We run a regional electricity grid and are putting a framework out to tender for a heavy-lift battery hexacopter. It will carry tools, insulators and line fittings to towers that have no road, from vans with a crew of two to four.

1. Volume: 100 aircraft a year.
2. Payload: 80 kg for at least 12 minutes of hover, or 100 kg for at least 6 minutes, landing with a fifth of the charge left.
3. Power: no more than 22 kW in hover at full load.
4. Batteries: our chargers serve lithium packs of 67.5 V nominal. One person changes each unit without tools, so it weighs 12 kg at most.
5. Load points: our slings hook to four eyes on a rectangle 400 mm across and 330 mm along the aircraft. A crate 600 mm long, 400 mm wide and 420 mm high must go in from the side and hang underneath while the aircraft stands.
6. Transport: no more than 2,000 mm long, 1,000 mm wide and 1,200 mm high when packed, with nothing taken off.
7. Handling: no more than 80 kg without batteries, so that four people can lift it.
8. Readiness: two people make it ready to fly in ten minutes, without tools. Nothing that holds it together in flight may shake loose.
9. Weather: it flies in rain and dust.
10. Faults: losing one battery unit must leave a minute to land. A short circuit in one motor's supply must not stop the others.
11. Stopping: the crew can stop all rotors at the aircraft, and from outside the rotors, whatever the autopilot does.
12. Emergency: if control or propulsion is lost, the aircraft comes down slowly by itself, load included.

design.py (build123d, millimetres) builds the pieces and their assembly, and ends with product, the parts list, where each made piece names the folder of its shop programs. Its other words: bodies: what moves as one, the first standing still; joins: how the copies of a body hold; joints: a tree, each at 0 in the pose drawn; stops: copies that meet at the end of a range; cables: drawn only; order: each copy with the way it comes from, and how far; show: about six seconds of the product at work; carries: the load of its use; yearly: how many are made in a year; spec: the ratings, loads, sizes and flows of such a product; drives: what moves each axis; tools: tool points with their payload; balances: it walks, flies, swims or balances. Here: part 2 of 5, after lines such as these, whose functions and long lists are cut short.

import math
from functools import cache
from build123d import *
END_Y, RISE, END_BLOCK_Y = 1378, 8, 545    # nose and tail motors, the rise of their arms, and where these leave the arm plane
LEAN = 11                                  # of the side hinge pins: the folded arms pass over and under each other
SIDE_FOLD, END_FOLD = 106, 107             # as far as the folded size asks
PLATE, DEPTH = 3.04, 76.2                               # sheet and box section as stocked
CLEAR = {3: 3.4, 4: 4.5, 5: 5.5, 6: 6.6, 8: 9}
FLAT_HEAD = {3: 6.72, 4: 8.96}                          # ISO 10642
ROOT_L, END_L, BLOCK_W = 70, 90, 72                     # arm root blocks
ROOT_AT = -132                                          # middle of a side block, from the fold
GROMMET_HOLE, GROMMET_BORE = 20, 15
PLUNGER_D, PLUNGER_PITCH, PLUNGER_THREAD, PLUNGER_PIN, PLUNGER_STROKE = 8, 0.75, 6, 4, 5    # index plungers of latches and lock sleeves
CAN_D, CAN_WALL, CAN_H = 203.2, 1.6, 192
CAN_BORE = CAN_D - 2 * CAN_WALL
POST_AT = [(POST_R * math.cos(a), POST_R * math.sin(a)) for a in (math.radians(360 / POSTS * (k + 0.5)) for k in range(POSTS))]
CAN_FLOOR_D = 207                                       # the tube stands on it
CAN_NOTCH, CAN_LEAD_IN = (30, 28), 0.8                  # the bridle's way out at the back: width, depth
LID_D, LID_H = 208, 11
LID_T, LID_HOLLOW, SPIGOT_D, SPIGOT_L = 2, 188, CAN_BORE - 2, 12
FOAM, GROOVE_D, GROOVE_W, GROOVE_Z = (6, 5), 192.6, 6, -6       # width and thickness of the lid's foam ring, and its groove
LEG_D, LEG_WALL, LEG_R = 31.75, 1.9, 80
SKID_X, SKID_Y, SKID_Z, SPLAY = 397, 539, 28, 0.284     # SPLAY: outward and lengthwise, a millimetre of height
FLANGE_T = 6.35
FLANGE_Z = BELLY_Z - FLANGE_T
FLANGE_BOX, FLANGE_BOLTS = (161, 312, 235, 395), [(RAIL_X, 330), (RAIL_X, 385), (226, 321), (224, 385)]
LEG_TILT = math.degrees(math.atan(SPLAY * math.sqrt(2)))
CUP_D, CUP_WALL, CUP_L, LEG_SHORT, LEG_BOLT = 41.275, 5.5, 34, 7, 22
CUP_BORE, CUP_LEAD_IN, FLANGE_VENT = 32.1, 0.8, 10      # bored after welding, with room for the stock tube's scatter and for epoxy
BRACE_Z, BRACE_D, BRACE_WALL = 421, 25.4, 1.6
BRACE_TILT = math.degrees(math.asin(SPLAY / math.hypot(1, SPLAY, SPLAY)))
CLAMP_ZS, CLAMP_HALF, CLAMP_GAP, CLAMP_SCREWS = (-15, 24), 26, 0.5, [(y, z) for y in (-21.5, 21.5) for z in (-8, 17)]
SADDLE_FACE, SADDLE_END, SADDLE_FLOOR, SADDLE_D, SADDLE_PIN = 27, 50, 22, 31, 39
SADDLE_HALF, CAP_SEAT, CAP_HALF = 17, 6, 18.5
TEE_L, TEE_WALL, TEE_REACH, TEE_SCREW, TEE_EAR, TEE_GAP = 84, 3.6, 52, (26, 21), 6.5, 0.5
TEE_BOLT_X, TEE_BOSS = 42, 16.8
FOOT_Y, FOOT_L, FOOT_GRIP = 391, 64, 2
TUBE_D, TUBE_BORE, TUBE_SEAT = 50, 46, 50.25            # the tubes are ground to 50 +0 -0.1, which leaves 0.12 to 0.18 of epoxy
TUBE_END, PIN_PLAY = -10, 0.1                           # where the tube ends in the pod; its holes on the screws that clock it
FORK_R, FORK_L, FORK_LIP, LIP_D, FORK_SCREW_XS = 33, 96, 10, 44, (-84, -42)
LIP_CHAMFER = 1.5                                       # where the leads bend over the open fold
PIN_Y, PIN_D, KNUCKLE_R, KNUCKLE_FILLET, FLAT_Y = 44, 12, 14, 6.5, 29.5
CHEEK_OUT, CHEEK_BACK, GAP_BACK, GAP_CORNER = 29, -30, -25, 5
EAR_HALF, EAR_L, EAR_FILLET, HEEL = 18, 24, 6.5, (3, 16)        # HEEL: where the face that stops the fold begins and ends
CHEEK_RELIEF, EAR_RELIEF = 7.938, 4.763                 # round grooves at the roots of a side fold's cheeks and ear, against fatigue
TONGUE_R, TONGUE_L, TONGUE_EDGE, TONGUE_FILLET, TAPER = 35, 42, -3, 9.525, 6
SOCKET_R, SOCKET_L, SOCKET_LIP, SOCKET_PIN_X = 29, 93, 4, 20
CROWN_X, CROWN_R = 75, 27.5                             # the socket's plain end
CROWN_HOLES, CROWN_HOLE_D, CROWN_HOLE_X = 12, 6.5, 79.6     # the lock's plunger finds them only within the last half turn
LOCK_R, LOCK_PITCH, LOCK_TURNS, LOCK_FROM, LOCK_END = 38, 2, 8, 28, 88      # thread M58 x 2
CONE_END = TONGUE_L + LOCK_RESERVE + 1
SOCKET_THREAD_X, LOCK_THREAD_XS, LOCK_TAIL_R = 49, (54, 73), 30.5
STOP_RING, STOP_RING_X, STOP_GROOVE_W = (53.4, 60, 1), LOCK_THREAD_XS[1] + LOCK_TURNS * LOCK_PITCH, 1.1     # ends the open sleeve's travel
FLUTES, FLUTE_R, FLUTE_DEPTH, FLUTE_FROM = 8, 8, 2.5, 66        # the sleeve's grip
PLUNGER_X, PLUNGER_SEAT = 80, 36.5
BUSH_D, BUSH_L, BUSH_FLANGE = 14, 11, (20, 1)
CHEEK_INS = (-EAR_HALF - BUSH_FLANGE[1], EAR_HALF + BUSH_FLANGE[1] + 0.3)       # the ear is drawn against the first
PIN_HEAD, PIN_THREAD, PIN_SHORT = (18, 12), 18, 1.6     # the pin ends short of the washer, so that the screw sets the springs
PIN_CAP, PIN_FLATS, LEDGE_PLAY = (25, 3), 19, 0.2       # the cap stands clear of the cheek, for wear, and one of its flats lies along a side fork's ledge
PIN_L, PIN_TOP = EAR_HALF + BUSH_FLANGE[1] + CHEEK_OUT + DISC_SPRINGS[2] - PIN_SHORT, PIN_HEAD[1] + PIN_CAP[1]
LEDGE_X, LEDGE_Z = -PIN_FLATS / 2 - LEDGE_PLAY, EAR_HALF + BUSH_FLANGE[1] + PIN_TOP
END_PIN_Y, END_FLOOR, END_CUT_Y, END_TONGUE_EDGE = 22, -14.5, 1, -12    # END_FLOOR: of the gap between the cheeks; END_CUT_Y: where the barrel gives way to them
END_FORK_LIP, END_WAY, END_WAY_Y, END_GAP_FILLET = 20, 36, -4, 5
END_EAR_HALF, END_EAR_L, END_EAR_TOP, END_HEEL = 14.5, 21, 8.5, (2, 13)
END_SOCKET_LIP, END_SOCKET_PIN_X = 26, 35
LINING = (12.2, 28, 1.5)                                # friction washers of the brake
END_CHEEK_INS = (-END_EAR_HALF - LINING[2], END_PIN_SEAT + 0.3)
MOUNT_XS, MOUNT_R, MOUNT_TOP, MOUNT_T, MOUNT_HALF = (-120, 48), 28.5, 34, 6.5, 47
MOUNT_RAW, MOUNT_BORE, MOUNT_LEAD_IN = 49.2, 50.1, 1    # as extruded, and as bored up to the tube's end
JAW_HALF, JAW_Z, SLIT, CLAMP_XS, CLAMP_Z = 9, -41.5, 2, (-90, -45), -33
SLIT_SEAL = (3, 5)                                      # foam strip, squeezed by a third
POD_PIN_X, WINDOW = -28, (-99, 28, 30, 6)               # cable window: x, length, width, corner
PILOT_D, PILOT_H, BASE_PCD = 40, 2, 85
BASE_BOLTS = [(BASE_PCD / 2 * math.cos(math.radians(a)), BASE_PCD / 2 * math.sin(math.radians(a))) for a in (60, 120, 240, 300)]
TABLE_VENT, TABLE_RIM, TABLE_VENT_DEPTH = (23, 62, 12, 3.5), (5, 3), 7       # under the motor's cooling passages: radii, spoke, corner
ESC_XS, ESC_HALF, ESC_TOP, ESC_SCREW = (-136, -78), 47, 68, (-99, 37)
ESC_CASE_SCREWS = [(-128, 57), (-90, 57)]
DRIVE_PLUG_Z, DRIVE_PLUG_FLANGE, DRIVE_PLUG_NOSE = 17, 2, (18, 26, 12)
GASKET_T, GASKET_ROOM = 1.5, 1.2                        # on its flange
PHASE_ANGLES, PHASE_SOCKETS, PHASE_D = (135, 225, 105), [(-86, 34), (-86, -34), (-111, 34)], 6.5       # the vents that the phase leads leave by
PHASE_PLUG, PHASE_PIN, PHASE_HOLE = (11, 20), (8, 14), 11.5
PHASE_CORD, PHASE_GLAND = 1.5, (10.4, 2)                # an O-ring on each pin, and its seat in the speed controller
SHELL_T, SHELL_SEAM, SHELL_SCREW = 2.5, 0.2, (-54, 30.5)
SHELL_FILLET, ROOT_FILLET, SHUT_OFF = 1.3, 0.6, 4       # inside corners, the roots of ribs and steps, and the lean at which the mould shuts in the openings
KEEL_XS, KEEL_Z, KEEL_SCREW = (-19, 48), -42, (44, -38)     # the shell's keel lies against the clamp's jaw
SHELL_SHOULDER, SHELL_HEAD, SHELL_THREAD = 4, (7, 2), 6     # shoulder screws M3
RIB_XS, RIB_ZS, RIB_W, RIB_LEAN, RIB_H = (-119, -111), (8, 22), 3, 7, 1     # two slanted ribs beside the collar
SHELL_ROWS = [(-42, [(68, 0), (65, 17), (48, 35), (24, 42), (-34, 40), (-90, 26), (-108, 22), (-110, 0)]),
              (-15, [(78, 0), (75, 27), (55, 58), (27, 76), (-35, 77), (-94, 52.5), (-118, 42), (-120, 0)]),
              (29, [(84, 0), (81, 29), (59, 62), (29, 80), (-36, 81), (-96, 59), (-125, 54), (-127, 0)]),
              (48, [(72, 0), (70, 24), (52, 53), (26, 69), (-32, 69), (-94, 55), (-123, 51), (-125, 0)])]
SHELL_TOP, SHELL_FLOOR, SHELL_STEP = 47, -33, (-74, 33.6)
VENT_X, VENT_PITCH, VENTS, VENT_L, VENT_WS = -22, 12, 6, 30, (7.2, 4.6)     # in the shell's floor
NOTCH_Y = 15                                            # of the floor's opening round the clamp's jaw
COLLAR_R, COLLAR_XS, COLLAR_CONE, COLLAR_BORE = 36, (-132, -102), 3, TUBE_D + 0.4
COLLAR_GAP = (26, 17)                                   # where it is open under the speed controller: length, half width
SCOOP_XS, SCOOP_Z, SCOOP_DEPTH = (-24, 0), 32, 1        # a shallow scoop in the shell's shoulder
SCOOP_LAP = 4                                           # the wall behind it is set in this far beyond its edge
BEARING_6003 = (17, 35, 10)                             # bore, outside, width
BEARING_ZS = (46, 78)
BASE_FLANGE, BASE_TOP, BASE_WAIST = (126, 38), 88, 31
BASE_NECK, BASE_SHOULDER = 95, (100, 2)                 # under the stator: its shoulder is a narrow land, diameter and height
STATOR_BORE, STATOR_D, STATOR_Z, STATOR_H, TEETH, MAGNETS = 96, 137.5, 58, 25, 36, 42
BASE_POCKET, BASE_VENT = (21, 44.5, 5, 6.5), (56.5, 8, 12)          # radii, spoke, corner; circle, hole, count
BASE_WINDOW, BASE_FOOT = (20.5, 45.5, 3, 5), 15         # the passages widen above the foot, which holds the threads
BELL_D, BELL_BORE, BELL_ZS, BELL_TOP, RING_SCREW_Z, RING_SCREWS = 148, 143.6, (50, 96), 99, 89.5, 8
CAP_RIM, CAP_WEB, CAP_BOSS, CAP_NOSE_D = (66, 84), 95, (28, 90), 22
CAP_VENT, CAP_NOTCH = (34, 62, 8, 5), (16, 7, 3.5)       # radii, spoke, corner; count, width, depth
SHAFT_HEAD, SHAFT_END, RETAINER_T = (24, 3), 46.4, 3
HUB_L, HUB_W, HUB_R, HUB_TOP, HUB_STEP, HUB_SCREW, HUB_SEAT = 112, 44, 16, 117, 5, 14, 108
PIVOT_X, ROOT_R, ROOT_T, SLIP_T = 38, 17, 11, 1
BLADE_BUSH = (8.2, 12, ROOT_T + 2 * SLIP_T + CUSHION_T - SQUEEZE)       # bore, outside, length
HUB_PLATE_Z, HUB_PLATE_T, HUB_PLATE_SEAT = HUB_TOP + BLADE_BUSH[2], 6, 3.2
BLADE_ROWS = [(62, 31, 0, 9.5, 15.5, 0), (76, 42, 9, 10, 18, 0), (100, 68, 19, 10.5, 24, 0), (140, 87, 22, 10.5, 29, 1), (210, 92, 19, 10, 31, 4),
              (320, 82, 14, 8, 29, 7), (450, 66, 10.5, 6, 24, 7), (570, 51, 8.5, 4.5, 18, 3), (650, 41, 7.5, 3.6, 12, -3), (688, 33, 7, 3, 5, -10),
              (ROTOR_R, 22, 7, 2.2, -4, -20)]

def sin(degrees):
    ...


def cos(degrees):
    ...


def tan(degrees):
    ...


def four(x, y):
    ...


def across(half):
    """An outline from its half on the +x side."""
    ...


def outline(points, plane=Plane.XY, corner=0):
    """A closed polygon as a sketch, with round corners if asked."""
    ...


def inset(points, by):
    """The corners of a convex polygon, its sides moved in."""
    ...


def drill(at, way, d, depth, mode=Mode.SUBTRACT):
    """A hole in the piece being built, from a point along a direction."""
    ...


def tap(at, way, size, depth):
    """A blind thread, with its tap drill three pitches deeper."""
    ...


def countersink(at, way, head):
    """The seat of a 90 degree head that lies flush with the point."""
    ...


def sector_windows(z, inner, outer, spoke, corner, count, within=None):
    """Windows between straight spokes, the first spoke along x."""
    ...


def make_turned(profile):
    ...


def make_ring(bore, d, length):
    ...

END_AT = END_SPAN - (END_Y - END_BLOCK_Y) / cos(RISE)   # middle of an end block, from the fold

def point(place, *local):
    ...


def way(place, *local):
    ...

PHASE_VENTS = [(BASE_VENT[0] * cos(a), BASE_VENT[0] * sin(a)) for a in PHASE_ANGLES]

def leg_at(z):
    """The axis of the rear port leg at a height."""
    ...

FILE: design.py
# ---- Parachute canister
def make_canister():
    """The bridle leaves by the notch, which also lets a finger under the lid."""
    width, depth = CAN_NOTCH
    r = CAN_BORE / 2
    with BuildPart() as can:
        revolve(outline([(r, 0), (CAN_D / 2, 0), (CAN_D / 2, CAN_H), (r + CAN_LEAD_IN, CAN_H), (r, CAN_H - CAN_LEAD_IN)], Plane.XZ), Axis.Z)
        with Locations((0, r, CAN_H)):
            Box(width, 20, 2 * depth, mode=Mode.SUBTRACT)
    return can.part


def make_canister_floor():
    with BuildPart() as floor:
        with BuildSketch():
            Circle(CAN_FLOOR_D / 2)
            Circle(GROMMET_HOLE / 2, mode=Mode.SUBTRACT)
            with Locations(*POST_AT):
                Circle(CLEAR[5] / 2, mode=Mode.SUBTRACT)
        extrude(amount=PLATE)
    return floor.part


LID_OUTSIDE = [(SPIGOT_D / 2 - 1, -SPIGOT_L), (SPIGOT_D / 2, 1 - SPIGOT_L), (SPIGOT_D / 2, 0), (LID_D / 2, 0), (LID_D / 2, LID_H - 1), (LID_D / 2 - 1, LID_H)]
LID_INSIDE = [(LID_HOLLOW / 2, -SPIGOT_L), (LID_HOLLOW / 2, LID_H - LID_T)]


def make_canister_lid():
    """Its foam ring keeps it on with about 60 N, in any bore from 199 to 201, until the opening parachute throws it off."""
    with BuildPart() as lid:
        revolve(outline([*LID_OUTSIDE, (0, LID_H), (0, LID_H - LID_T), *LID_INSIDE[::-1]], Plane.XZ), Axis.Z)
        with Locations((0, 0, GROOVE_Z - GROOVE_W / 2)):
            add(make_ring(GROOVE_D, LID_D, GROOVE_W), mode=Mode.SUBTRACT)
    return lid.part


# ---- Undercarriage
LEGS = [Location(Plane((s * SKID_X, 0, SKID_Z), x_dir=(0, s, 0), z_dir=(s, 0, SPLAY))) for s in (1, -1)]
CUPS = [Pos(x, y, FLANGE_Z) * Rot(Z=45 + 90 * k) * Rot(Y=180 - LEG_TILT) for k, (x, y) in enumerate(four(*leg_at(FLANGE_Z)))]


def leg_corners():
    """The U in its own plane: top, bend, bend, top."""
    drop = FLANGE_Z - SKID_Z - LEG_SHORT * cos(LEG_TILT)
    return [(-x, y) for x, y in across([(SKID_Y - SPLAY * drop, drop * math.hypot(1, SPLAY)), (SKID_Y, 0)])]


def leg_bolt_holes():
    """Middle and direction of each cross hole."""
    seats = [LEGS[0].inverse() * cup for cup in (CUPS[0], CUPS[3])]
    return [(point(seat, 0, 0, LEG_BOLT), way(seat, 0, 1, 0)) for seat in seats]


def make_leg():
    with BuildPart() as leg:
        with BuildLine() as path:
            FilletPolyline(*leg_corners(), radius=LEG_R)
        with BuildSketch(Plane(path.line @ 0, z_dir=path.line % 0)):
            Circle(LEG_D / 2)
            Circle(LEG_D / 2 - LEG_WALL, mode=Mode.SUBTRACT)
        sweep()
        for at, along in leg_bolt_holes():
            drill(at - along * LEG_D, along, CLEAR[5], 2 * LEG_D)
    return leg.part


def make_leg_socket():
    with BuildPart() as cup:
        with Locations((0, 0, -10)):
            add(make_ring(CUP_D - 2 * CUP_WALL, CUP_D, CUP_L + 10))
        split(bisect_by=Plane((0, 0, 0), z_dir=(sin(LEG_TILT), 0, cos(LEG_TILT))))
        drill((0, 0, LEG_SHORT), (0, 0, 1), CUP_BORE, CUP_L)
        countersink((0, 0, CUP_L), (0, 0, -1), CUP_BORE + 2 * CUP_LEAD_IN)
        drill((0, -CUP_D, LEG_BOLT), (0, 1, 0), CLEAR[5], 2 * CUP_D)
    return cup.part


def make_leg_flange():
    """Drawn about the socket's middle; turned over, it serves the other hand."""
    x0, y0, x1, y1 = FLANGE_BOX
    x, y = leg_at(FLANGE_Z)
    with BuildPart() as flange:
        with BuildSketch():
            with Locations(((x0 + x1) / 2 - x, (y0 + y1) / 2 - y)):
                RectangleRounded(x1 - x0, y1 - y0, 6)
            Circle(FLANGE_VENT / 2, mode=Mode.SUBTRACT)
        extrude(amount=FLANGE_T / 2, both=True)
        for u, v in FLANGE_BOLTS:
            drill((u - x, v - y, -FLANGE_T / 2), (0, 0, 1), 6, FLANGE_T)
    return flange.part


BRACE_L = 2 * (leg_at(BRACE_Z)[0] - SADDLE_FLOOR - 0.5)
BRACE_PIN_X = leg_at(BRACE_Z)[0] - SADDLE_PIN
SKID_TIE_L = 2 * SKID_X - LEG_D - 2
BRACE_WAY = Vector(cos(BRACE_TILT), 0, sin(BRACE_TILT))


def clamp_at(x, y):
    """z up the leg, x toward the brace."""
    up = Vector(-math.copysign(SPLAY, x), -math.copysign(SPLAY, y), 1).normalized()
    inward = Vector(-math.copysign(1, x), 0, 0)
    return Location(Plane((x, y, BRACE_Z), x_dir=inward - up * inward.dot(up), z_dir=up))


CLAMPS = [clamp_at(x, y) for x, y in four(*leg_at(BRACE_Z))]


def make_brace():
    with BuildPart() as brace:
        with Locations((0, 0, -BRACE_L / 2)):
            add(make_ring(BRACE_D - 2 * BRACE_WALL, BRACE_D, BRACE_L))
        for s in (1, -1):
            drill((0, -BRACE_D, s * BRACE_PIN_X), (0, 1, 0), 4, 2 * BRACE_D)
    return brace.part


def saddle_section():
    half = [(CLAMP_GAP, CLAMP_HALF), (9, CLAMP_HALF), (20, SADDLE_HALF), (SADDLE_END + 4, SADDLE_HALF)]
    with BuildSketch(Plane.XY.offset(CLAMP_ZS[0])) as section:
        Polygon(*((x, -y) for x, y in half), *reversed(half), align=None)
        fillet(section.vertices().filter_by(lambda v: 1 < v.X < SADDLE_END), 7)
        Circle(LEG_D / 2, mode=Mode.SUBTRACT)
    return section.sketch


def make_brace_saddle():
    low, high = CLAMP_ZS
    with BuildPart() as saddle:
        extrude(saddle_section(), high - low)
        split(bisect_by=Plane(BRACE_WAY * SADDLE_FACE, z_dir=-BRACE_WAY))
        drill(BRACE_WAY * SADDLE_FACE, BRACE_WAY, SADDLE_D, SADDLE_END - SADDLE_FACE, Mode.ADD)
        drill(BRACE_WAY * SADDLE_FLOOR, BRACE_WAY, BRACE_D + 0.1, SADDLE_END)
        drill(BRACE_WAY * SADDLE_PIN - Vector(0, SADDLE_D, 0), (0, 1, 0), 4, 2 * SADDLE_D)
        for y, z in CLAMP_SCREWS:
            tap((CLAMP_GAP, y, z), (1, 0, 0), 3, 7)
    return saddle.part


def make_brace_cap():
    low, high = CLAMP_ZS
    with BuildPart() as cap:
        with BuildSketch(Plane.XY.offset(low)) as section:
            with Locations((-CLAMP_GAP, 0)):
                Rectangle(CAP_SEAT - CLAMP_GAP, 2 * CLAMP_HALF, align=(Align.MAX, Align.CENTER))
                Rectangle(19.5, 2 * CAP_HALF, align=(Align.MAX, Align.CENTER))
            fillet(section.vertices().group_by(Axis.X)[0], 10)
            Circle(LEG_D / 2, mode=Mode.SUBTRACT)
        extrude(amount=high - low)
        for y, z in CLAMP_SCREWS:
            drill((0, y, z), (-1, 0, 0), CLEAR[3], CAP_SEAT)
    return cap.part


def make_skid_tie():
    with BuildPart() as tie:
        with Locations((0, 0, -SKID_TIE_L / 2)):
            add(make_ring(BRACE_D - 2 * BRACE_WALL, BRACE_D, SKID_TIE_L))
        for s in (1, -1):
            drill((-BRACE_D, 0, s * (SKID_X - TEE_BOLT_X)), (1, 0, 0), CLEAR[4], 2 * BRACE_D)
    return tie.part


def make_tee_half():
    """Two of these clamp a skid between them; a cross bolt takes the tie's pull."""
    with BuildPart() as tee:
        drill((0, -TEE_L / 2, 0), (0, 1, 0), LEG_D + 2 * TEE_WALL, TEE_L, Mode.ADD)
        drill((0, 0, 0), (1, 0, 0), BRACE_D + 2 * TEE_WALL, TEE_REACH, Mode.ADD)
        extrude(outline([(0, -34), (31, -28), (46, -10), (46, 10), (31, 28), (0, 34)], corner=5), TEE_EAR)
        drill((TEE_BOLT_X, 0, 0), (0, 0, 1), 10, TEE_BOSS, Mode.ADD)
        split(bisect_by=Plane.XY.offset(TEE_GAP))
        drill((TEE_BOLT_X, 0, 0), (0, 0, 1), CLEAR[4], TEE_BOSS)
        drill((0, -TEE_L, 0), (0, 1, 0), LEG_D, 2 * TEE_L)
        drill((0, 0, 0), (1, 0, 0), BRACE_D, TEE_REACH)
        for s in (1, -1):
            drill((TEE_SCREW[0], s * TEE_SCREW[1], 0), (0, 0, 1), CLEAR[4], TEE_EAR)
    return tee.part


def make_foot():
    r, h, bore = SKID_Z, FOOT_L / 2, (LEG_D - FOOT_GRIP) / 2
    grooves = [p for z in (-11, 0, 11) for p in ((r, z - 2), (r - 2, z - 1), (r - 2, z + 1), (r, z + 2))]
    return make_turned([(bore, -h), (r - 5, -h), (r, 12 - h), *grooves, (r, h - 12), (r - 5, h), (bore, h)])


# ---- Arm folds: x along the arm from the parting face, y toward the pin, z along the pin
def knuckle(points, side):
    """An ear round the pin that stands out to one side of the parting face, and stays clear of the other half's floor."""
    with BuildSketch() as ear:
        add(outline(points))
        with Locations((0, PIN_Y)):
            Circle(KNUCKLE_R)
        fillet(ear.vertices().sort_by_distance((0, PIN_Y - KNUCKLE_R))[0], KNUCKLE_FILLET)
        with Locations((side * KNUCKLE_R / 2, PIN_Y - 1.5 * KNUCKLE_R)):
            Rectangle(KNUCKLE_R, KNUCKLE_R, mode=Mode.SUBTRACT)
    return ear.sketch


def heel(along):
    """A point of the ear's face that would land between the fork's cheeks, should the arm miss its clip."""
    reach, turn = PIN_Y - FLAT_Y, SIDE_FOLD + 1
    return -along * cos(turn) - reach * sin(turn), PIN_Y + along * sin(turn) - reach * cos(turn)


def end_heel(along):
    """A point of the ear's face that lands on the floor of the fork's gap at full fold."""
    return END_FLOOR * cos(END_FOLD) + along * sin(END_FOLD), END_PIN_Y - END_FLOOR * sin(END_FOLD) + along * cos(END_FOLD)


def on_knuckle(angle):
    return KNUCKLE_R * cos(angle), PIN_Y + KNUCKLE_R * sin(angle)


def tongue_r(x):
    return TONGUE_R - max(x - LOCK_FROM, 0) * tan(TAPER)


FORK_HOLES = list(zip(FORK_SCREW_XS, ((0, 90, 180, 270), (0, 180))))
FORK_SCREWS = [Pos(x, 0, 0) * Rot(X=a) * Pos(0, 0, FORK_R - 0.4) for x, angles in FORK_HOLES for a in angles]


def fork_barrel(tongue_edge, boss_reach):
    """Barrel, tongue, and the boss that the cheeks stand on."""
    with BuildPart() as barrel:
        revolve(outline([(-FORK_L, 0), (-FORK_L, FORK_R), (CHEEK_BACK, FORK_R), (CHEEK_BACK, TONGUE_R), (LOCK_FROM, TONGUE_R), (TONGUE_L, tongue_r(TONGUE_L)),
                         (TONGUE_L, SOCKET_R + 0.05), (0, SOCKET_R + 0.05), (0, 0)]), Axis.X)
        with BuildSketch():
            with Locations((0, tongue_edge)):
                RectangleRounded(2 * TONGUE_L, 2 * TONGUE_R, TONGUE_FILLET, align=Align.MIN)
        extrude(amount=TONGUE_R + 1, both=True, mode=Mode.SUBTRACT)
        with BuildSketch(Plane.YZ) as boss:
            Circle(TONGUE_R)
            Rectangle(boss_reach, 2 * CHEEK_OUT, align=(Align.MIN, Align.CENTER))
            fillet(boss.vertices().filter_by(lambda v: 15 < v.X < TONGUE_R), 10)
        extrude(amount=CHEEK_BACK)
    return barrel.part


def bore_fork(lip, pin_y):
    """The tube's seat, and the holes of hinge pin and screws."""
    drill((-FORK_L, 0, 0), (1, 0, 0), TUBE_SEAT, FORK_L - lip)
    countersink((-FORK_L, 0, 0), (1, 0, 0), TUBE_SEAT + 1)
    for s, d in ((1, PIN_HEAD[0]), (-1, PIN_D)):
        drill((0, pin_y, 0), (0, 0, s), d, CHEEK_OUT)
    for seat in FORK_SCREWS:
        drill(seat.position, way(seat, 0, 0, -1), 4, 10)
        countersink(seat.position, way(seat, 0, 0, -1), FLAT_HEAD[4])


def groove(start, end, d):
    """A round-bottomed groove in the piece being built, between the middles of its ends."""
    along = Vector(end) - Vector(start)
    with BuildSketch(Plane(start, x_dir=along, z_dir=(0, 1, 0))) as section:
        with Locations((along.length / 2, 0)):
            SlotCenterToCenter(along.length, d)
        split(bisect_by=Plane.XZ)
    revolve(section.sketch, Axis(start, along), mode=Mode.SUBTRACT)


# Along the foot of each cheek, and across the parting faces under knuckles and ear
GAP_GROOVES = [[(x, FLAT_Y, z) for x in (CHEEK_RELIEF, GAP_BACK + GAP_CORNER)] for z in (CHEEK_INS[0] + CHEEK_RELIEF / 2, CHEEK_INS[1] - CHEEK_RELIEF / 2)]
KNUCKLE_GROOVES = [[(0, PIN_Y - KNUCKLE_R - CHEEK_RELIEF / 2, s * z) for z in (TONGUE_R, EAR_HALF - CHEEK_RELIEF / 2)] for s in (1, -1)]
EAR_GROOVE = [(0, PIN_Y - KNUCKLE_R - EAR_RELIEF / 2, s * SOCKET_R) for s in (1, -1)]


def make_fork():
    """Of a side arm: tongue and hinge share the thrust's moment. The ledge on one cheek keeps the hinge pin from turning."""
    low, high = CHEEK_INS
    cheek = knuckle([(0, 20), (0, PIN_Y), on_knuckle(130), (CHEEK_BACK, TONGUE_R + 2), (CHEEK_BACK, 20)], 1)
    with BuildPart() as fork:
        add(fork_barrel(TONGUE_EDGE, TONGUE_R + 2))
        extrude(cheek, CHEEK_OUT, both=True)
        with BuildSketch():
            add(cheek)
            split(bisect_by=Plane.YZ.offset(LEDGE_X), keep=Keep.BOTTOM)
        extrude(amount=LEDGE_Z)
        with BuildSketch(Plane.YZ.offset(LEDGE_X)) as ledge_root:
            Circle(TONGUE_R)
            Rectangle(TONGUE_R + 2, LEDGE_Z, align=Align.MIN)
            fillet(ledge_root.vertices().filter_by(lambda v: v.Y > CHEEK_OUT and v.X < TONGUE_R), 10)
        extrude(amount=CHEEK_BACK - LEDGE_X)
        with BuildSketch(Plane.XZ.offset(-FLAT_Y)):
            with Locations((0, (low + high) / 2)):
                RectangleRounded(-2 * GAP_BACK, high - low, GAP_CORNER)
        extrude(amount=-30, mode=Mode.SUBTRACT)
        for start, end in GAP_GROOVES + KNUCKLE_GROOVES:
            groove(start, end, CHEEK_RELIEF)
        revolve(outline([(-FORK_LIP, 0), (-FORK_LIP, LIP_D / 2), (-LIP_CHAMFER, LIP_D / 2), (0, LIP_D / 2 + LIP_CHAMFER), (0, 0)]), Axis.X, mode=Mode.SUBTRACT)
        bore_fork(FORK_LIP, PIN_Y)
    return fork.part


END_GAPS = [END_CHEEK_INS, (CHEEK_OUT, 2 * CHEEK_OUT), (-2 * CHEEK_OUT, -CHEEK_OUT)]      # between the cheeks, and beside each


def make_end_fork():
    """Of the nose or tail arm: thrust shuts this fold, on its pin and parting face, and the tongue bears only the arm's weight."""
    with BuildPart() as fork:
        add(fork_barrel(END_TONGUE_EDGE, END_PIN_Y + KNUCKLE_R))
        with BuildSketch():
            with Locations((0, END_PIN_Y)):
                Circle(KNUCKLE_R)
                Rectangle(KNUCKLE_R, KNUCKLE_R, align=(Align.MIN, Align.MAX))
        extrude(amount=CHEEK_OUT, both=True)
        with BuildSketch(Plane.YZ.offset(END_FLOOR)):
            for low, high in END_GAPS:
                with Locations((END_CUT_Y, low)):
                    RectangleRounded(2 * TONGUE_R, high - low, END_GAP_FILLET, align=Align.MIN)
        extrude(amount=KNUCKLE_R - END_FLOOR, mode=Mode.SUBTRACT)
        drill((0, END_WAY_Y, 0), (-1, 0, 0), END_WAY, END_FORK_LIP)
        bore_fork(END_FORK_LIP, END_PIN_Y)
    return fork.part


SOCKET_OUTSIDE = [(CROWN_R - 0.5, SOCKET_L), (CROWN_R, SOCKET_L - 0.5), (CROWN_R, CROWN_X), (SOCKET_R, CROWN_X - SOCKET_R + CROWN_R)]
CROWN_WAYS = [Vector(0, cos(360 / CROWN_HOLES * k), sin(360 / CROWN_HOLES * k)) for k in range(CROWN_HOLES)]


def bore_socket(lip, pin_y, screw_x):
    """The tube's seat, the stop ring's groove, and the holes of bushes, set screws and plunger."""
    drill((lip, 0, 0), (1, 0, 0), TUBE_SEAT, SOCKET_L - lip)
    countersink((SOCKET_L, 0, 0), (-1, 0, 0), TUBE_SEAT + 1)
    add(Plane.YZ.offset(STOP_RING_X) * make_ring(*STOP_RING[:2], STOP_GROOVE_W), mode=Mode.SUBTRACT)
    drill((0, pin_y, -EAR_HALF), (0, 0, 1), BUSH_D, 2 * EAR_HALF)
    drill((screw_x, 0, -SOCKET_R - 1), (0, 0, 1), 5, 2 * SOCKET_R + 2)
    for outward in CROWN_WAYS:
        drill((CROWN_HOLE_X, 0, 0), outward, CROWN_HOLE_D, SOCKET_R)


def socket_barrel():
    with BuildPart() as barrel:
        revolve(outline([(SOCKET_L, 0), *((x, r) for r, x in SOCKET_OUTSIDE), (0, SOCKET_R), (0, 0)]), Axis.X)
    return barrel.part

def make_arm_socket():
    with BuildPart() as socket:
        add(socket_barrel())
        with BuildSketch(Plane.YZ) as root:
            Circle(SOCKET_R)
            Rectangle(SOCKET_R + 2, 2 * EAR_HALF, align=(Align.MIN, Align.CENTER))
            fillet(root.vertices().filter_by(lambda v: 15 < v.X < SOCKET_R), EAR_FILLET)
        extrude(amount=EAR_L)
        extrude(knuckle([(0, 20), (EAR_L, 20), (EAR_L, SOCKET_R + 4), (KNUCKLE_R, PIN_Y + 7), (6, PIN_Y + KNUCKLE_R + 1), heel(HEEL[1]), heel(HEEL[0]), on_knuckle(180),
                         (0, PIN_Y)], -1), EAR_HALF, both=True)
        revolve(outline([(0, 0), (0, LIP_D / 2 + LIP_CHAMFER), (LIP_CHAMFER, LIP_D / 2), (SOCKET_LIP, LIP_D / 2), (SOCKET_LIP, 0)]), Axis.X, mode=Mode.SUBTRACT)
        groove(*EAR_GROOVE, EAR_RELIEF)
        bore_socket(SOCKET_LIP, PIN_Y, SOCKET_PIN_X)
    return socket.part


def end_cable_way():
    """The bore above the ear."""
    with BuildSketch(Plane.YZ) as section:
        Circle(LIP_D / 2)
        with Locations((END_EAR_TOP, 0)):
            Rectangle(LIP_D, LIP_D, align=(Align.MIN, Align.CENTER), mode=Mode.SUBTRACT)
        fillet(section.vertices().filter_by(lambda v: v.X > 0), EAR_FILLET)
    return section.sketch


def make_end_socket():
    """The leads pass over its ear, and bend round it as the arm folds."""
    with BuildPart() as socket:
        add(socket_barrel())
        with Locations((0, END_CUT_Y, 0)):
            Box(END_EAR_L, SOCKET_R, 2 * SOCKET_R, align=(Align.MIN, Align.MIN, Align.CENTER), mode=Mode.SUBTRACT)
        with BuildSketch():
            with Locations((0, END_PIN_Y)):
                Circle(KNUCKLE_R)
            add(outline([(0, END_EAR_TOP), (END_EAR_L, END_EAR_TOP), (END_EAR_L, SOCKET_R + 1), end_heel(END_HEEL[1]), end_heel(END_HEEL[0]), (0, END_PIN_Y + KNUCKLE_R)]))
            with Locations((0, END_EAR_TOP)):
                Rectangle(2 * KNUCKLE_R, KNUCKLE_R, align=(Align.CENTER, Align.MAX), mode=Mode.SUBTRACT)
        extrude(amount=END_EAR_HALF, both=True)
        extrude(end_cable_way(), END_SOCKET_LIP, mode=Mode.SUBTRACT)
        bore_socket(END_SOCKET_LIP, END_PIN_Y, END_SOCKET_PIN_X)
    return socket.part


def make_brake_plate():
    """Lies under the hinge pin's head, and its straight edge on the floor of the gap keeps it from turning."""
    with BuildPart() as plate:
        with BuildSketch() as flat:
            Circle(KNUCKLE_R)
            Rectangle(-END_FLOOR - 0.2, 2 * KNUCKLE_R, align=(Align.MAX, Align.CENTER))
            fillet(flat.vertices().group_by(Axis.X)[0], 1)
            Circle(LINING[0] / 2, mode=Mode.SUBTRACT)
        extrude(amount=PLATE)
    return plate.part


LOCK_OUTSIDE = [(LOCK_R - 1, LOCK_FROM), (LOCK_R, LOCK_FROM + 1), (LOCK_R, LOCK_END - 4), (LOCK_R - 3, LOCK_END)]
PILOT_R = SOCKET_R + 0.06
LOCK_INSIDE = [(TONGUE_R + 0.5, LOCK_FROM), (tongue_r(LOCK_FROM + 0.5), LOCK_FROM + 0.5), (tongue_r(CONE_END), CONE_END), (PILOT_R + 0.6, CONE_END),
               (PILOT_R, CONE_END + 1.6), (PILOT_R, LOCK_THREAD_XS[0])]
LOCK_TAIL = [(LOCK_TAIL_R, LOCK_END), (LOCK_TAIL_R, LOCK_THREAD_XS[1])]


def make_lock_sleeve():
    """Runs on the socket's greased thread; its cone wedges the fork's tongue against the socket, and its pilot bore bears on the socket.
    Its plunger stands 2 proud until the cone is within 0.1 of the tongue, and only then drops into the crown. Opened, its thread meets the stop ring."""
    with BuildPart() as sleeve:
        revolve(outline([*LOCK_OUTSIDE, *LOCK_TAIL, *((SOCKET_R, x) for x in LOCK_THREAD_XS[::-1]), *LOCK_INSIDE[::-1]], Plane.XZ), Axis.Z)
        with BuildSketch(Plane.XY.offset(FLUTE_FROM)):
            with PolarLocations(LOCK_R - FLUTE_DEPTH + FLUTE_R, FLUTES, 180 / FLUTES):
                Circle(FLUTE_R)
            with Locations((PLUNGER_SEAT, 0)):
                Rectangle(FLUTE_R, LOCK_R, align=(Align.MIN, Align.CENTER))
        extrude(amount=LOCK_END - FLUTE_FROM, mode=Mode.SUBTRACT)
        drill((0, 0, PLUNGER_X), (1, 0, 0), PLUNGER_D, LOCK_R)
    return sleeve.part


HEAD_R, SHANK_R = PIN_HEAD[0] / 2 - 0.015, PIN_D / 2 - 0.015
PIN_PROFILE = [(SHANK_R - 0.5, -PIN_L), (SHANK_R, 0.5 - PIN_L), (SHANK_R, 0), (HEAD_R, 0), (HEAD_R, PIN_HEAD[1])]
PIN_CAP_PROFILE = [(PIN_CAP[0] / 2, PIN_HEAD[1]), (PIN_CAP[0] / 2, PIN_TOP)]


def make_hinge_pin():
    """Its head slides in one cheek, and the disc springs draw it onto the ear, and the ear onto the other cheek.
    The dry flanges of a side fold's bushes then brake it with 22 N m. The linings of the nose and tail folds give 35 to 46 N m, against 30 N m
    of the arm's weight, so these stay where they are left. The hinge screw sets the brake, and takes up its wear.
    The brake's drag must not turn the pin on that screw: a side fork's ledge takes it by the cap's flat, and at nose and tail the brake plate does."""
    with BuildPart() as pin:
        revolve(outline([(0, -PIN_L), *PIN_PROFILE, *PIN_CAP_PROFILE, (0, PIN_TOP)], Plane.XZ), Axis.Z)
        with Locations(*((s * (PIN_FLATS + 10) / 2, 0, PIN_TOP) for s in (1, -1))):
            Box(10, 20, 2 * PIN_CAP[1], mode=Mode.SUBTRACT)
        tap((0, 0, -PIN_L), (0, 0, 1), 8, PIN_THREAD)
    return pin.part


def make_tube(start, end, holes):
    """Carbon tube, bought ground, cut and drilled, with a ply of glass where it meets aluminium; holes are x, angles from z, and the screw's size."""
    with BuildPart() as tube:
        drill((start, 0, 0), (1, 0, 0), TUBE_D, end - start, Mode.ADD)
        drill((start, 0, 0), (1, 0, 0), TUBE_BORE, end - start)
        for x, angles, size in holes:
            for a in angles:
                drill((x, 0, 0), (0, -sin(a), cos(a)), size + PIN_PLAY, TUBE_D)
    return tube.part


EITHER_HAND = (LEAN, -LEAN, 180 + LEAN, 180 - LEAN)
FORK_TUBE_HOLES = [(x, angles, 4) for x, angles in FORK_HOLES]


def make_side_root_tube():
    return make_tube(ROOT_AT - ROOT_L / 2, -FORK_LIP, [*FORK_TUBE_HOLES, (ROOT_AT, EITHER_HAND, 5)])


def make_end_root_tube():
    with BuildPart() as tube:
        add(make_tube(END_AT - END_L / 2 + 4, -END_FORK_LIP, FORK_TUBE_HOLES))
        drill((END_AT, 0, 0), (sin(RISE), -cos(RISE), 0), 5 + PIN_PLAY, TUBE_D)
    return tube.part


def make_arm_tube(span, lip, pin_x, pins):
    """Drawn in the pod's coordinates."""
    with BuildPart() as tube:
        add(make_tube(lip - span, TUBE_END, [(pin_x - span, pins, 5), (POD_PIN_X, [90], 5)]))
        with BuildSketch():
            with Locations((WINDOW[0], 0)):
                RectangleRounded(*WINDOW[1:])
        extrude(amount=TUBE_D, mode=Mode.SUBTRACT)
    return tube.part


# ---- Drive pod
def mount_section():
    under = MOUNT_TOP - MOUNT_T
    with BuildSketch() as section:
        Circle(MOUNT_R)
        add(outline(across([(MOUNT_HALF, MOUNT_TOP), (MOUNT_HALF, under), (26, under), (21, 22), (21, 10)])))
        Rectangle(2 * JAW_HALF, -JAW_Z, align=(Align.CENTER, Align.MAX))
        fillet(section.vertices().filter_by(lambda v: abs(v.X) < 30 and JAW_Z + 1 < v.Y), 1.2)
        Circle(MOUNT_RAW / 2, mode=Mode.SUBTRACT)
        Rectangle(SLIT, -JAW_Z, align=(Align.CENTER, Align.MAX), mode=Mode.SUBTRACT)
    return section.sketch


def table_vents():
    x, y = MOUNT_XS[1] - TABLE_RIM[0], MOUNT_HALF - TABLE_RIM[1]
    return sector_windows(MOUNT_TOP, *TABLE_VENT, 6, [(x, y), (MOUNT_XS[0], y), (MOUNT_XS[0], -y), (x, -y)])


def make_motor_mount():
    """An extruded slit clamp with a table for motor and speed controller. The table's vents feed and drain the motor's cooling passages."""
    start, end = MOUNT_XS
    with BuildPart() as mount:
        extrude(Plane.YZ.offset(start) * mount_section(), end - start)
        drill((start, 0, 0), (1, 0, 0), MOUNT_BORE, TUBE_END - start)
        countersink((start, 0, 0), (1, 0, 0), MOUNT_BORE + 2 * MOUNT_LEAD_IN)
        with BuildSketch():
            with Locations((WINDOW[0], 0)):
                RectangleRounded(*WINDOW[1:])
        extrude(amount=MOUNT_TOP, mode=Mode.SUBTRACT)
        drill((0, 0, MOUNT_TOP), (0, 0, -1), PILOT_D + 0.1, PILOT_H + 0.5)
        extrude(table_vents(), -TABLE_VENT_DEPTH, mode=Mode.SUBTRACT)
        for spots, d in ((BASE_BOLTS, CLEAR[5]), (PHASE_SOCKETS, PHASE_HOLE)):
            for x, y in spots:
                drill((x, y, MOUNT_TOP), (0, 0, -1), d, MOUNT_T)
        for s in (1, -1):
            drill((ESC_SCREW[0], s * ESC_SCREW[1], MOUNT_TOP), (0, 0, -1), CLEAR[4], MOUNT_T)
            tap((SHELL_SCREW[0], s * MOUNT_HALF, SHELL_SCREW[1]), (0, -s, 0), 3, 9)
            drill((KEEL_SCREW[0], 0, KEEL_SCREW[1]), (0, s, 0), 3, JAW_HALF)
        for x in CLAMP_XS:
            drill((x, 0, CLAMP_Z), (0, 1, 0), CLEAR[5], JAW_HALF)
            drill((x, 0, CLAMP_Z), (0, -1, 0), 5, JAW_HALF)
        drill((POD_PIN_X, 0, 0), (0, -1, 0), 5, MOUNT_R + 1)
    return mount.part


def pod_floor(wall, y=0, lean=2):
    """The shell's floor, or a plane that meets it at y and leans more."""
    return Plane((0, y, SHELL_FLOOR + wall + y * tan(2)), z_dir=(0.035, -tan(lean), 1))


@cache
def pod_body(wall):
    """The pod's outside, or what lies a wall further in."""
    sections = []
    for (z, half), steep in zip(SHELL_ROWS, (1.5, 1.15, 1.05, 1.25)):
        plan = [*half, *((x, -y) for x, y in reversed(half[1:-1]))]
        with BuildSketch(Plane.XY.offset(z)) as row:
            Polygon(*inset(plan, wall * steep), align=None)
            fillet(row.vertices().filter_by(lambda v: abs(v.Y) > 1), 12 - wall)
        sections.append(row.sketch)
    back, front = COLLAR_XS
    with BuildPart() as hull:
        loft(sections, ruled=True)
        split(bisect_by=Plane.XZ, keep=Keep.BOTTOM)
        if wall == SHELL_T:
            for z, _ in SHELL_ROWS[1:-1]:
                fillet(hull.edges().filter_by(lambda e: abs(e.center().Z - z) < 0.01 and e.center().Y > SHELL_SEAM), SHELL_T)
        split(bisect_by=pod_floor(wall))
        if wall == SHELL_T:
            fillet(hull.faces().filter_by(pod_floor(wall)).edges().filter_by(lambda e: e.center().Y > SHELL_SEAM), SHELL_FILLET)
    with BuildPart() as collar:
        with BuildSketch(Plane.XZ) as section:
            add(outline([(back + wall, 0), (back + wall + COLLAR_CONE, COLLAR_R - wall), (front - wall, COLLAR_R - wall), (front + 6 - wall, 0)]))
            if wall == SHELL_T:
                fillet(section.vertices().group_by(Axis.Y)[-1], SHELL_FILLET)
        revolve(axis=Axis.X, revolution_arc=-180)
    with BuildPart() as body:
        add(hull.part)
        add(collar.part)
        if not wall:
            fillet([e for e in new_edges(hull.part, collar.part, combined=body.part) if e.center().Y > SHELL_SEAM], SHELL_FILLET)
    return body.part


def pod_scooped(wall):
    """The same with the scoop, which the wall follows."""
    back, front = SCOOP_XS
    with BuildPart() as scoop:
        extrude(outline(inset([(back + 2, SCOOP_Z), (front - 2, SCOOP_Z), (front, 60), (back, 60)], -SCOOP_LAP * bool(wall)), Plane.XZ.offset(-50)), 40, dir=(0, 1, 0), taper=-2)
        with Locations((0, -SCOOP_DEPTH, 0)):
            add(pod_body(wall), mode=Mode.SUBTRACT)
    with BuildPart() as body:
        add(pod_body(wall))
        add(scoop.part, mode=Mode.SUBTRACT)
        roots = new_edges(pod_body(wall), scoop.part, combined=body.part) if wall else body.faces().sort_by_distance(scoop.part.center())[0].edges()
        fillet(roots.filter_by(lambda e: e.center().Z < SHELL_TOP), ROOT_FILLET)
    return body.part


def pod_ribs():
    low, high = RIB_ZS
    with BuildPart() as ribs:
        for x in RIB_XS:
            extrude(outline([(x, high), (x + RIB_W, high), (x + RIB_W + RIB_LEAN, low), (x + RIB_LEAN, low)], Plane.XZ.offset(-45)), 15, dir=(0, 1, 0), taper=2)
        with Locations((0, RIB_H, 0)):
            add(pod_body(0), mode=Mode.INTERSECT)
    return ribs.part


def keel_outline():
    back, front = KEEL_XS
    return outline([(back, SHELL_FLOOR + 2), (back, SHELL_FLOOR - 2), (back + 4, KEEL_Z), (front, KEEL_Z), (front, SHELL_FLOOR + 2)], Plane.XZ)


@cache
def pod_shell_outside():
    """The port half, solid, trimmed under the bell and the speed controller."""
    x, z = SHELL_STEP
    with BuildPart() as half:
        add(pod_scooped(0))
        wall, ribs = half.part, pod_ribs()
        add(ribs)
        fillet(new_edges(wall, ribs, combined=half.part), ROOT_FILLET)
        extrude(keel_outline(), JAW_HALF + SHELL_T, dir=(0, 1, 0))
        split(bisect_by=Plane.XZ.offset(-SHELL_SEAM), keep=Keep.BOTTOM)
        split(bisect_by=Plane((0, 0, SHELL_TOP), z_dir=(0, -tan(1), -1)))
        loft([outline([(x + lean, z - lean), (x + lean + 8, 60), (-150, 60), (-150, z - lean)], Plane.XZ.offset(-y)) for y, lean in ((0, 0), (90, 90 * tan(0.7)))],
             mode=Mode.SUBTRACT)
    return half.part


SHELL_SEATS = [(SHELL_SCREW[0], MOUNT_HALF, SHELL_SCREW[1]), (KEEL_SCREW[0], JAW_HALF, KEEL_SCREW[1])]     # where a half bears on the mount


def shell_screw_wells():
    """The room for the screws' shoulders and heads, which the cavity's pins form."""
    hole, head = SHELL_SHOULDER / 2 + 0.15, SHELL_HEAD[0] / 2 + 0.3
    with BuildPart() as wells:
        with Locations(Plane(SHELL_SEATS[0], z_dir=(0, 1, 0))):
            add(make_turned([(0, 0), (hole, 0), (hole + 0.05, SHELL_T), (head, SHELL_T), (head + 0.7, 45), (0, 45)]))
        add(Solid.make_cone(hole, hole + 0.05, SHELL_T, Plane(SHELL_SEATS[1], z_dir=(0, 1, 0))))
    return wells.part


def shell_vents():
    """For the motor's air; on an inverted pod the rain that they let in runs out past the bell. They sink a little into the keel, so that the core's lugs taper."""
    wide, narrow = VENT_WS
    with BuildPart() as vents:
        for k in range(VENTS):
            x = VENT_X + VENT_PITCH * k
            corners = [(x - wide / 2, -SHELL_FILLET), (x + wide / 2, -SHELL_FILLET), (x + narrow / 2, VENT_L), (x - narrow / 2, VENT_L)]
            extrude(outline(corners, Plane.XY.offset(-20), SHELL_FILLET), -25)
        split(bisect_by=pod_floor(0, VENT_L, SHUT_OFF))
    return vents.part


def shell_notch():
    """The floor is open round the clamp's jaw and screws."""
    back, front = KEEL_XS
    with BuildPart() as notch:
        extrude(outline([(-122, 0), (67, 0), (66, NOTCH_Y), (front + 0.7, NOTCH_Y), (front + 0.3, JAW_HALF), (back - 0.3, JAW_HALF), (back - 0.7, NOTCH_Y), (-100, NOTCH_Y),
                         (-104, 11), (-121.4, 11)], Plane.XY.offset(-20)), -25)
    return notch.part


@cache
def make_pod_shell():
    """Two screws hold each half, and their shoulders, not the plastic, take the screws' pull."""
    x, (length, half) = COLLAR_XS[0] + SHELL_T + COLLAR_CONE + 0.1, COLLAR_GAP
    with BuildPart() as boss:
        add(Solid.make_cone(5.8, 6.5, 45, Plane(SHELL_SEATS[0], z_dir=(0, 1, 0))))
        add(pod_body(SHELL_T / 2), mode=Mode.INTERSECT)
    with BuildPart() as shell:
        add(pod_shell_outside())
        add(pod_scooped(SHELL_T), mode=Mode.SUBTRACT)
        wall = shell.part
        add(boss.part)
        fillet(new_edges(wall, boss.part, combined=shell.part), SHELL_FILLET)
        add(shell_screw_wells(), mode=Mode.SUBTRACT)
        drill((-140, 0, 0), (1, 0, 0), COLLAR_BORE, 18)
        add(shell_notch(), mode=Mode.SUBTRACT)
        extrude(outline([(x, 0), (x + half * tan(SHUT_OFF), half), (x + length, half), (x + length, 0)], Plane.XY.offset(COLLAR_R)), -10, mode=Mode.SUBTRACT)
        add(shell_vents(), mode=Mode.SUBTRACT)
        keel = shell.faces().filter_by(Plane.XZ).sort_by_distance((0, JAW_HALF + SHELL_T, KEEL_Z))[0]
        fillet(keel.edges().filter_by(lambda e: abs(pod_floor(0).to_local_coords(e.center()).Z) < 0.01).sort_by(Axis.X)[:VENTS - 1], ROOT_FILLET)
    return shell.part


def make_pod_shell_mirrored():
    with BuildPart() as shell:
        add(mirror(make_pod_shell(), Plane.XZ, mode=Mode.PRIVATE))
    return shell.part


# The bearings are C3. Their outer rings slide into H7 seats and are bonded there with retaining compound for 175 C, which sets after the
# inner rings are clamped: neither heat nor the spacer's tolerance can loosen or bind them.
SEAT_R = BEARING_6003[1] / 2 + 0.01
BASE_LOW = MOUNT_TOP - PILOT_H
BASE_UPPER = [(STATOR_BORE / 2 - 0.53, BASE_TOP), (STATOR_BORE / 2 - 0.03, BASE_TOP - 0.5), (STATOR_BORE / 2 - 0.03, STATOR_Z), (BASE_SHOULDER[0] / 2, STATOR_Z),
              (BASE_SHOULDER[0] / 2, BASE_FLANGE[1]), (BASE_FLANGE[0] / 2, BASE_FLANGE[1])]
NECK_ZS = (BASE_FLANGE[1], STATOR_Z - BASE_SHOULDER[1])
BASE_LOWER = [(PILOT_D / 2 - 0.4, BASE_LOW), (PILOT_D / 2, BASE_LOW + 0.4), (PILOT_D / 2, MOUNT_TOP), (BASE_FLANGE[0] / 2, MOUNT_TOP)]
UPPER_SEAT = [(SEAT_R + 0.5, BASE_TOP), (SEAT_R, BASE_TOP - 0.5), (SEAT_R, BEARING_ZS[1]), (BASE_WAIST / 2, BEARING_ZS[1])]
LOWER_SEAT = [(SEAT_R + 0.5, BASE_LOW), (SEAT_R + 0.5, BEARING_ZS[0] - 0.5), (SEAT_R, BEARING_ZS[0]), (SEAT_R, BEARING_ZS[0] + BEARING_6003[2]),
              (BASE_WAIST / 2, BEARING_ZS[0] + BEARING_6003[2])]


def make_motor_base():
    circle, hole, count = BASE_VENT
    with BuildPart() as base:
        revolve(outline(BASE_UPPER + BASE_LOWER[::-1] + LOWER_SEAT + UPPER_SEAT[::-1], Plane.XZ), Axis.Z)
        with Locations((0, 0, NECK_ZS[0])):
            add(make_ring(BASE_NECK, BASE_FLANGE[0], NECK_ZS[1] - NECK_ZS[0]), mode=Mode.SUBTRACT)
        for z, sizes in ((BASE_LOW, BASE_POCKET), (MOUNT_TOP + BASE_FOOT, BASE_WINDOW)):
            extrude(sector_windows(z, *sizes, 6), BASE_TOP - z, mode=Mode.SUBTRACT)
        with Locations((0, 0, MOUNT_TOP)), PolarLocations(circle, count, 180 / count):
            Cylinder(hole / 2, 2 * (BASE_FLANGE[1] - MOUNT_TOP), mode=Mode.SUBTRACT)
        for x, y in BASE_BOLTS:
            tap((x, y, MOUNT_TOP), (0, 0, 1), 5, 11)
    return base.part


RING_SCREW_SEATS = [Rot(Z=360 / RING_SCREWS * k) * Pos(BELL_D / 2 - 0.1, 0, RING_SCREW_Z) * Rot(Y=90) for k in range(RING_SCREWS)]
CAP_OUTSIDE = [(BELL_BORE / 2 - 0.52, CAP_RIM[1]), (BELL_BORE / 2 - 0.02, CAP_RIM[1] + 0.5), (BELL_BORE / 2 - 0.02, BELL_ZS[1]), (BELL_D / 2, BELL_ZS[1]),
               (BELL_D / 2, BELL_TOP - 1), (BELL_D / 2 - 1, BELL_TOP)]


def make_bell_cap():
    count, width, depth = CAP_NOTCH
    bore = BEARING_6003[0] / 2
    with BuildPart() as cap:
        revolve(outline([*CAP_OUTSIDE, (bore + 0.4, BELL_TOP), (bore, BELL_TOP - 0.4), (bore, BASE_TOP), (CAP_NOSE_D / 2, BASE_TOP), (CAP_NOSE_D / 2, CAP_BOSS[1]), CAP_BOSS,
                         (CAP_BOSS[0], CAP_WEB), (CAP_RIM[0], CAP_WEB), CAP_RIM], Plane.XZ), Axis.Z)
        extrude(sector_windows(CAP_WEB, *CAP_VENT, 8), BELL_TOP - CAP_WEB, mode=Mode.SUBTRACT)
        with BuildSketch(Plane.XY.offset(BELL_TOP)):                # notches for balancing putty
            with PolarLocations(BELL_D / 2, count, 180 / count):
                SlotOverall(14, width)
        extrude(amount=-depth, mode=Mode.SUBTRACT)
        with Locations(*((x, y, BELL_TOP) for x, y in four(HUB_SCREW, HUB_SCREW))):
            Hole(2.5, BELL_TOP - CAP_BOSS[1])
        with Locations(*RING_SCREW_SEATS):
            Hole(1.5, 9)
    return cap.part


SHAFT_R = BEARING_6003[0] / 2
SHAFT_PROFILE = [(SHAFT_R - 0.5, SHAFT_END), (SHAFT_R + 0.003, SHAFT_END + 0.8), (SHAFT_R + 0.003, BASE_TOP), (SHAFT_R + 0.02, BASE_TOP + 0.5), (SHAFT_R + 0.02, BELL_TOP),
                 (SHAFT_HEAD[0] / 2, BELL_TOP), (SHAFT_HEAD[0] / 2, BELL_TOP + SHAFT_HEAD[1] - 0.5), (SHAFT_HEAD[0] / 2 - 0.5, BELL_TOP + SHAFT_HEAD[1])]
SHAFT_THREAD = 15


def make_motor_shaft():
    with BuildPart() as shaft:
        revolve(outline([(0, SHAFT_END), *SHAFT_PROFILE, (0, BELL_TOP + SHAFT_HEAD[1])], Plane.XZ), Axis.Z)
        tap((0, 0, SHAFT_END), (0, 0, 1), 6, SHAFT_THREAD)
    return shaft.part


SPACER = (17.2, CAP_NOSE_D, BEARING_ZS[1] - BEARING_ZS[0] - BEARING_6003[2])
RETAINER = (CLEAR[6], CAP_NOSE_D, RETAINER_T)


def make_bearing_spacer():
    return make_ring(*SPACER)


def make_shaft_retainer():
    return make_ring(*RETAINER)


def make_blade_bush():
    """The blade turns on it, and the screw clamps it solid between hub and plate."""
    return make_ring(*BLADE_BUSH)


def make_blade_hub():
    with BuildPart() as hub:
        with BuildSketch(Plane.XY.offset(BELL_TOP)):
            RectangleRounded(HUB_L, HUB_W, HUB_R)
        extrude(amount=HUB_TOP - BELL_TOP)
        with Locations((0, 0, HUB_TOP)):                            # the step stops the folding blades
            Box(2 * (PIVOT_X - ROOT_R - 0.1), HUB_W, 2 * HUB_STEP)
        drill((0, 0, BELL_TOP), (0, 0, 1), SHAFT_HEAD[0] + 0.1, SHAFT_HEAD[1] + 0.5)
        for x, y in four(HUB_SCREW, HUB_SCREW):
            drill((x, y, BELL_TOP), (0, 0, 1), CLEAR[5], HUB_SEAT - BELL_TOP)
            drill((x, y, HUB_SEAT), (0, 0, 1), 9.5, 20)
        for s in (1, -1):
            drill((s * PIVOT_X, 0, BELL_TOP), (0, 0, 1), 8, HUB_TOP - BELL_TOP)
    return hub.part


def make_hub_plate():
    with BuildPart() as plate:
        with BuildSketch():
            RectangleRounded(HUB_L, HUB_W, HUB_R)
            SlotOverall(36, 18, mode=Mode.SUBTRACT)
        extrude(amount=HUB_PLATE_T)
        chamfer(plate.faces().sort_by(Axis.Z)[-1].outer_wire().edges(), 1.5)
        for s in (1, -1):
            drill((s * PIVOT_X, 0, 0), (0, 0, 1), 8.2, HUB_PLATE_SEAT)
            drill((s * PIVOT_X, 0, HUB_PLATE_SEAT), (0, 0, 1), 15, HUB_PLATE_T)
    return plate.part


# ---- Bought units
def aerofoil(radius, chord, angle, thick, lead, height):
    """A cambered section across the blade; its leading edge points to +y."""
    def spot(u, side):
        half = 5 * thick * (0.2969 * u ** 0.5 - 0.126 * u - 0.3516 * u ** 2 + 0.2843 * u ** 3 - 0.1036 * u ** 4) + 0.3 * u
        back, up = (u - 0.3) * chord, 0.16 * u * (1 - u) * (chord - BLADE_ROWS[0][1] * (radius < 120)) + side * half
        return Vector(radius - PIVOT_X, lead - 0.3 * chord - back * cos(angle) - up * sin(angle), height - back * sin(angle) + up * cos(angle))
    steps = (1, 0.75, 0.5, 0.3, 0.14, 0.04)
    points = [*(spot(u, 1) for u in steps), spot(0, 0), *(spot(u, -1) for u in reversed(steps))]
    run = [0, 2.5, 5, 7, 8.6, 9.7, 10.3, 10.9, 12, 13.6, 15.6, 18.1, 20.6]
    return Face(Wire([Edge.make_spline(points, parameters=run), Edge.make_line(points[-1], points[0])]))


@cache
def make_blade():
    """Turns anticlockwise, seen from above."""
    with BuildPart() as blade:
        loft([aerofoil(*row) for row in BLADE_ROWS])
        with BuildSketch():
            Circle(ROOT_R)
            Rectangle(26, 2 * ROOT_R, align=(Align.MIN, Align.CENTER))
            Circle(BLADE_BUSH[1] / 2 + 0.05, mode=Mode.SUBTRACT)
        extrude(amount=ROOT_T / 2, both=True)
    return blade.part


def make_blade_mirrored():
    with BuildPart() as blade:
        add(mirror(make_blade(), Plane.XZ, mode=Mode.PRIVATE))
    return blade.part


def make_stator_stack():
    with BuildPart() as stack:
        with BuildSketch(Plane.XY.offset(STATOR_Z)):
            Circle(53)
            with PolarLocations(59.5, TEETH):
                Rectangle(15, 4.2)
            with PolarLocations(STATOR_D / 2 - 1.15, TEETH):
                Rectangle(2, 9)
            Circle(STATOR_BORE / 2, mode=Mode.SUBTRACT)
        extrude(amount=STATOR_H)
    return stack.part


PHASE_Z, PHASE_SLEEVE = MOUNT_TOP - 9, 7.6             # the leads' glass-silicone sleeves line their vents in base and table


def make_stator_winding():
    """Thirty-six coils, the ring of their leads, and the sleeved roots of the three flying phase leads."""
    with BuildPart() as coil:
        with BuildSketch(Plane.YZ.offset(54)):
            with Locations((0, STATOR_Z + STATOR_H / 2)):
                SlotOverall(STATOR_H + 9, 8.6, rotation=90)
                Rectangle(4.2, STATOR_H, mode=Mode.SUBTRACT)
        extrude(amount=11)
    with BuildPart() as winding:
        with Locations((0, 0, STATOR_Z - 6)):
            add(make_ring(112, 124, 2.5))
        with PolarLocations(0, TEETH):
            add(coil.part)
        for x, y in PHASE_VENTS:
            drill((x, y, PHASE_Z), (0, 0, 1), PHASE_SLEEVE, STATOR_Z - 5 - PHASE_Z, Mode.ADD)
    return winding.part


def make_magnet_ring():
    low, high = BELL_ZS
    with BuildPart() as ring:
        with Locations((0, 0, low)):
            add(make_ring(BELL_BORE, BELL_D, high - low))
        with Locations(*RING_SCREW_SEATS):
            CounterSinkHole(1.6, FLAT_HEAD[3] / 2, 3, 90)
        with Locations((0, 0, STATOR_Z + STATOR_H / 2)), PolarLocations(BELL_BORE / 2 - 1.1, MAGNETS):
            Box(2.6, 8, STATOR_H)
    return ring.part


def drive_plug_outlines(play):
    """Of the flange and the keyed nose of the drive's plug."""
    x, length, width, corner = WINDOW
    long, wide, high = DRIVE_PLUG_NOSE
    with BuildSketch(Plane.XY.offset(MOUNT_TOP)) as flange:
        with Locations((x, 0)):
            RectangleRounded(length + 4 + play, width + 4 + play, corner)
    with BuildSketch(Plane.XY.offset(MOUNT_TOP)) as nose:
        with Locations((x, 0)):
            Rectangle(long + play, wide + play)
        chamfer(nose.vertices().group_by(Axis.X)[0], 5)
    return flange.sketch, nose.sketch


def drive_plug_head(play, gasket):
    """Flange and nose, or their socket."""
    flange, nose = drive_plug_outlines(play)
    with BuildPart() as head:
        extrude(flange, DRIVE_PLUG_FLANGE + gasket)
        extrude(nose, DRIVE_PLUG_NOSE[2] + play)
    return head.part


def make_plug_gasket():
    """The speed controller's screws squeeze it, and it keeps the contacts dry either way up."""
    flange, nose = drive_plug_outlines(0)
    with BuildPart() as gasket:
        extrude(flange, GASKET_T)
        extrude(nose, GASKET_T, mode=Mode.SUBTRACT)
    return gasket.part


def make_phase_seal():
    with BuildPart() as ring:
        Torus((PHASE_PIN[0] + PHASE_CORD) / 2, PHASE_CORD / 2)
    return ring.part


def make_slit_seal():
    """Keeps the rain out of the clamp's bore."""
    start, end = MOUNT_XS
    with BuildPart() as strip:
        with Locations((start, 0, -MOUNT_BORE / 2)):
            Box(end - start, *SLIT_SEAL, align=(Align.MIN, Align.CENTER, Align.MAX))
    return strip.part


def make_drive_plug():
    """Ends the arm's leads, and lines the window in tube and mount; the speed controller is pushed down onto it."""
    x, length, width, corner = WINDOW
    with BuildPart() as plug:
        with BuildSketch(Plane.XY.offset(DRIVE_PLUG_Z)):
            with Locations((x, 0)):
                RectangleRounded(length - 0.4, width - 0.4, corner)
        extrude(amount=MOUNT_TOP - DRIVE_PLUG_Z)
        add(drive_plug_head(0, 0))
    return plug.part


def make_phase_plug():
    (d, length), (pin, reach) = PHASE_PLUG, PHASE_PIN
    return make_turned([(0, -length), (d / 2 - 1, -length), (d / 2, 3 - length), (d / 2, 0), (pin / 2, 0), (pin / 2, reach - 1), (pin / 2 - 1, reach), (0, reach)])


def make_speed_controller():
    back, front = ESC_XS
    with BuildPart() as esc:
        extrude(outline([(back, MOUNT_TOP + 5), (back + 4, MOUNT_TOP), (front, MOUNT_TOP), (front, ESC_TOP), (back + 4, ESC_TOP), (back, ESC_TOP - 6)], Plane.XZ),
                ESC_HALF, both=True)
        chamfer(esc.edges().filter_by(Axis.Z).group_by(Axis.X)[-1], 5)
        with Locations(((back + front) / 2, 0, ESC_TOP)), GridLocations(1, 8, 1, 10):       # cooling fins
            Box(70, 5, 10, mode=Mode.SUBTRACT)
        with Locations(((back + front) / 2, ESC_HALF, 48), ((back + front) / 2, -ESC_HALF, 48)):    # seam of the case
            Box(70, 1.6, 1, mode=Mode.SUBTRACT)
        for s in (1, -1):
            drill((ESC_SCREW[0], s * ESC_SCREW[1], MOUNT_TOP), (0, 0, 1), 4, 10)
            for x, z in ESC_CASE_SCREWS:
                drill((x, s * ESC_HALF, z), (0, s, 0), 5.5, 1.5, Mode.ADD)
        for x, y in PHASE_SOCKETS:
            drill((x, y, MOUNT_TOP), (0, 0, 1), PHASE_PIN[0], PHASE_PIN[1] + 1)
            drill((x, y, MOUNT_TOP), (0, 0, 1), *PHASE_GLAND)
        add(drive_plug_head(0.2, GASKET_ROOM), mode=Mode.SUBTRACT)
    return esc.part


def make_navigation_light():
    end = MOUNT_XS[1]
    with BuildPart() as light:
        drill((end - 12, 0, 0), (1, 0, 0), MOUNT_RAW - 0.4, 12, Mode.ADD)
        drill((end, 0, 0), (1, 0, 0), TUBE_D + 4, 16, Mode.ADD)
        with Locations((end + 9, 0, -29)):
            Box(13, 26, 14)
    return light.part
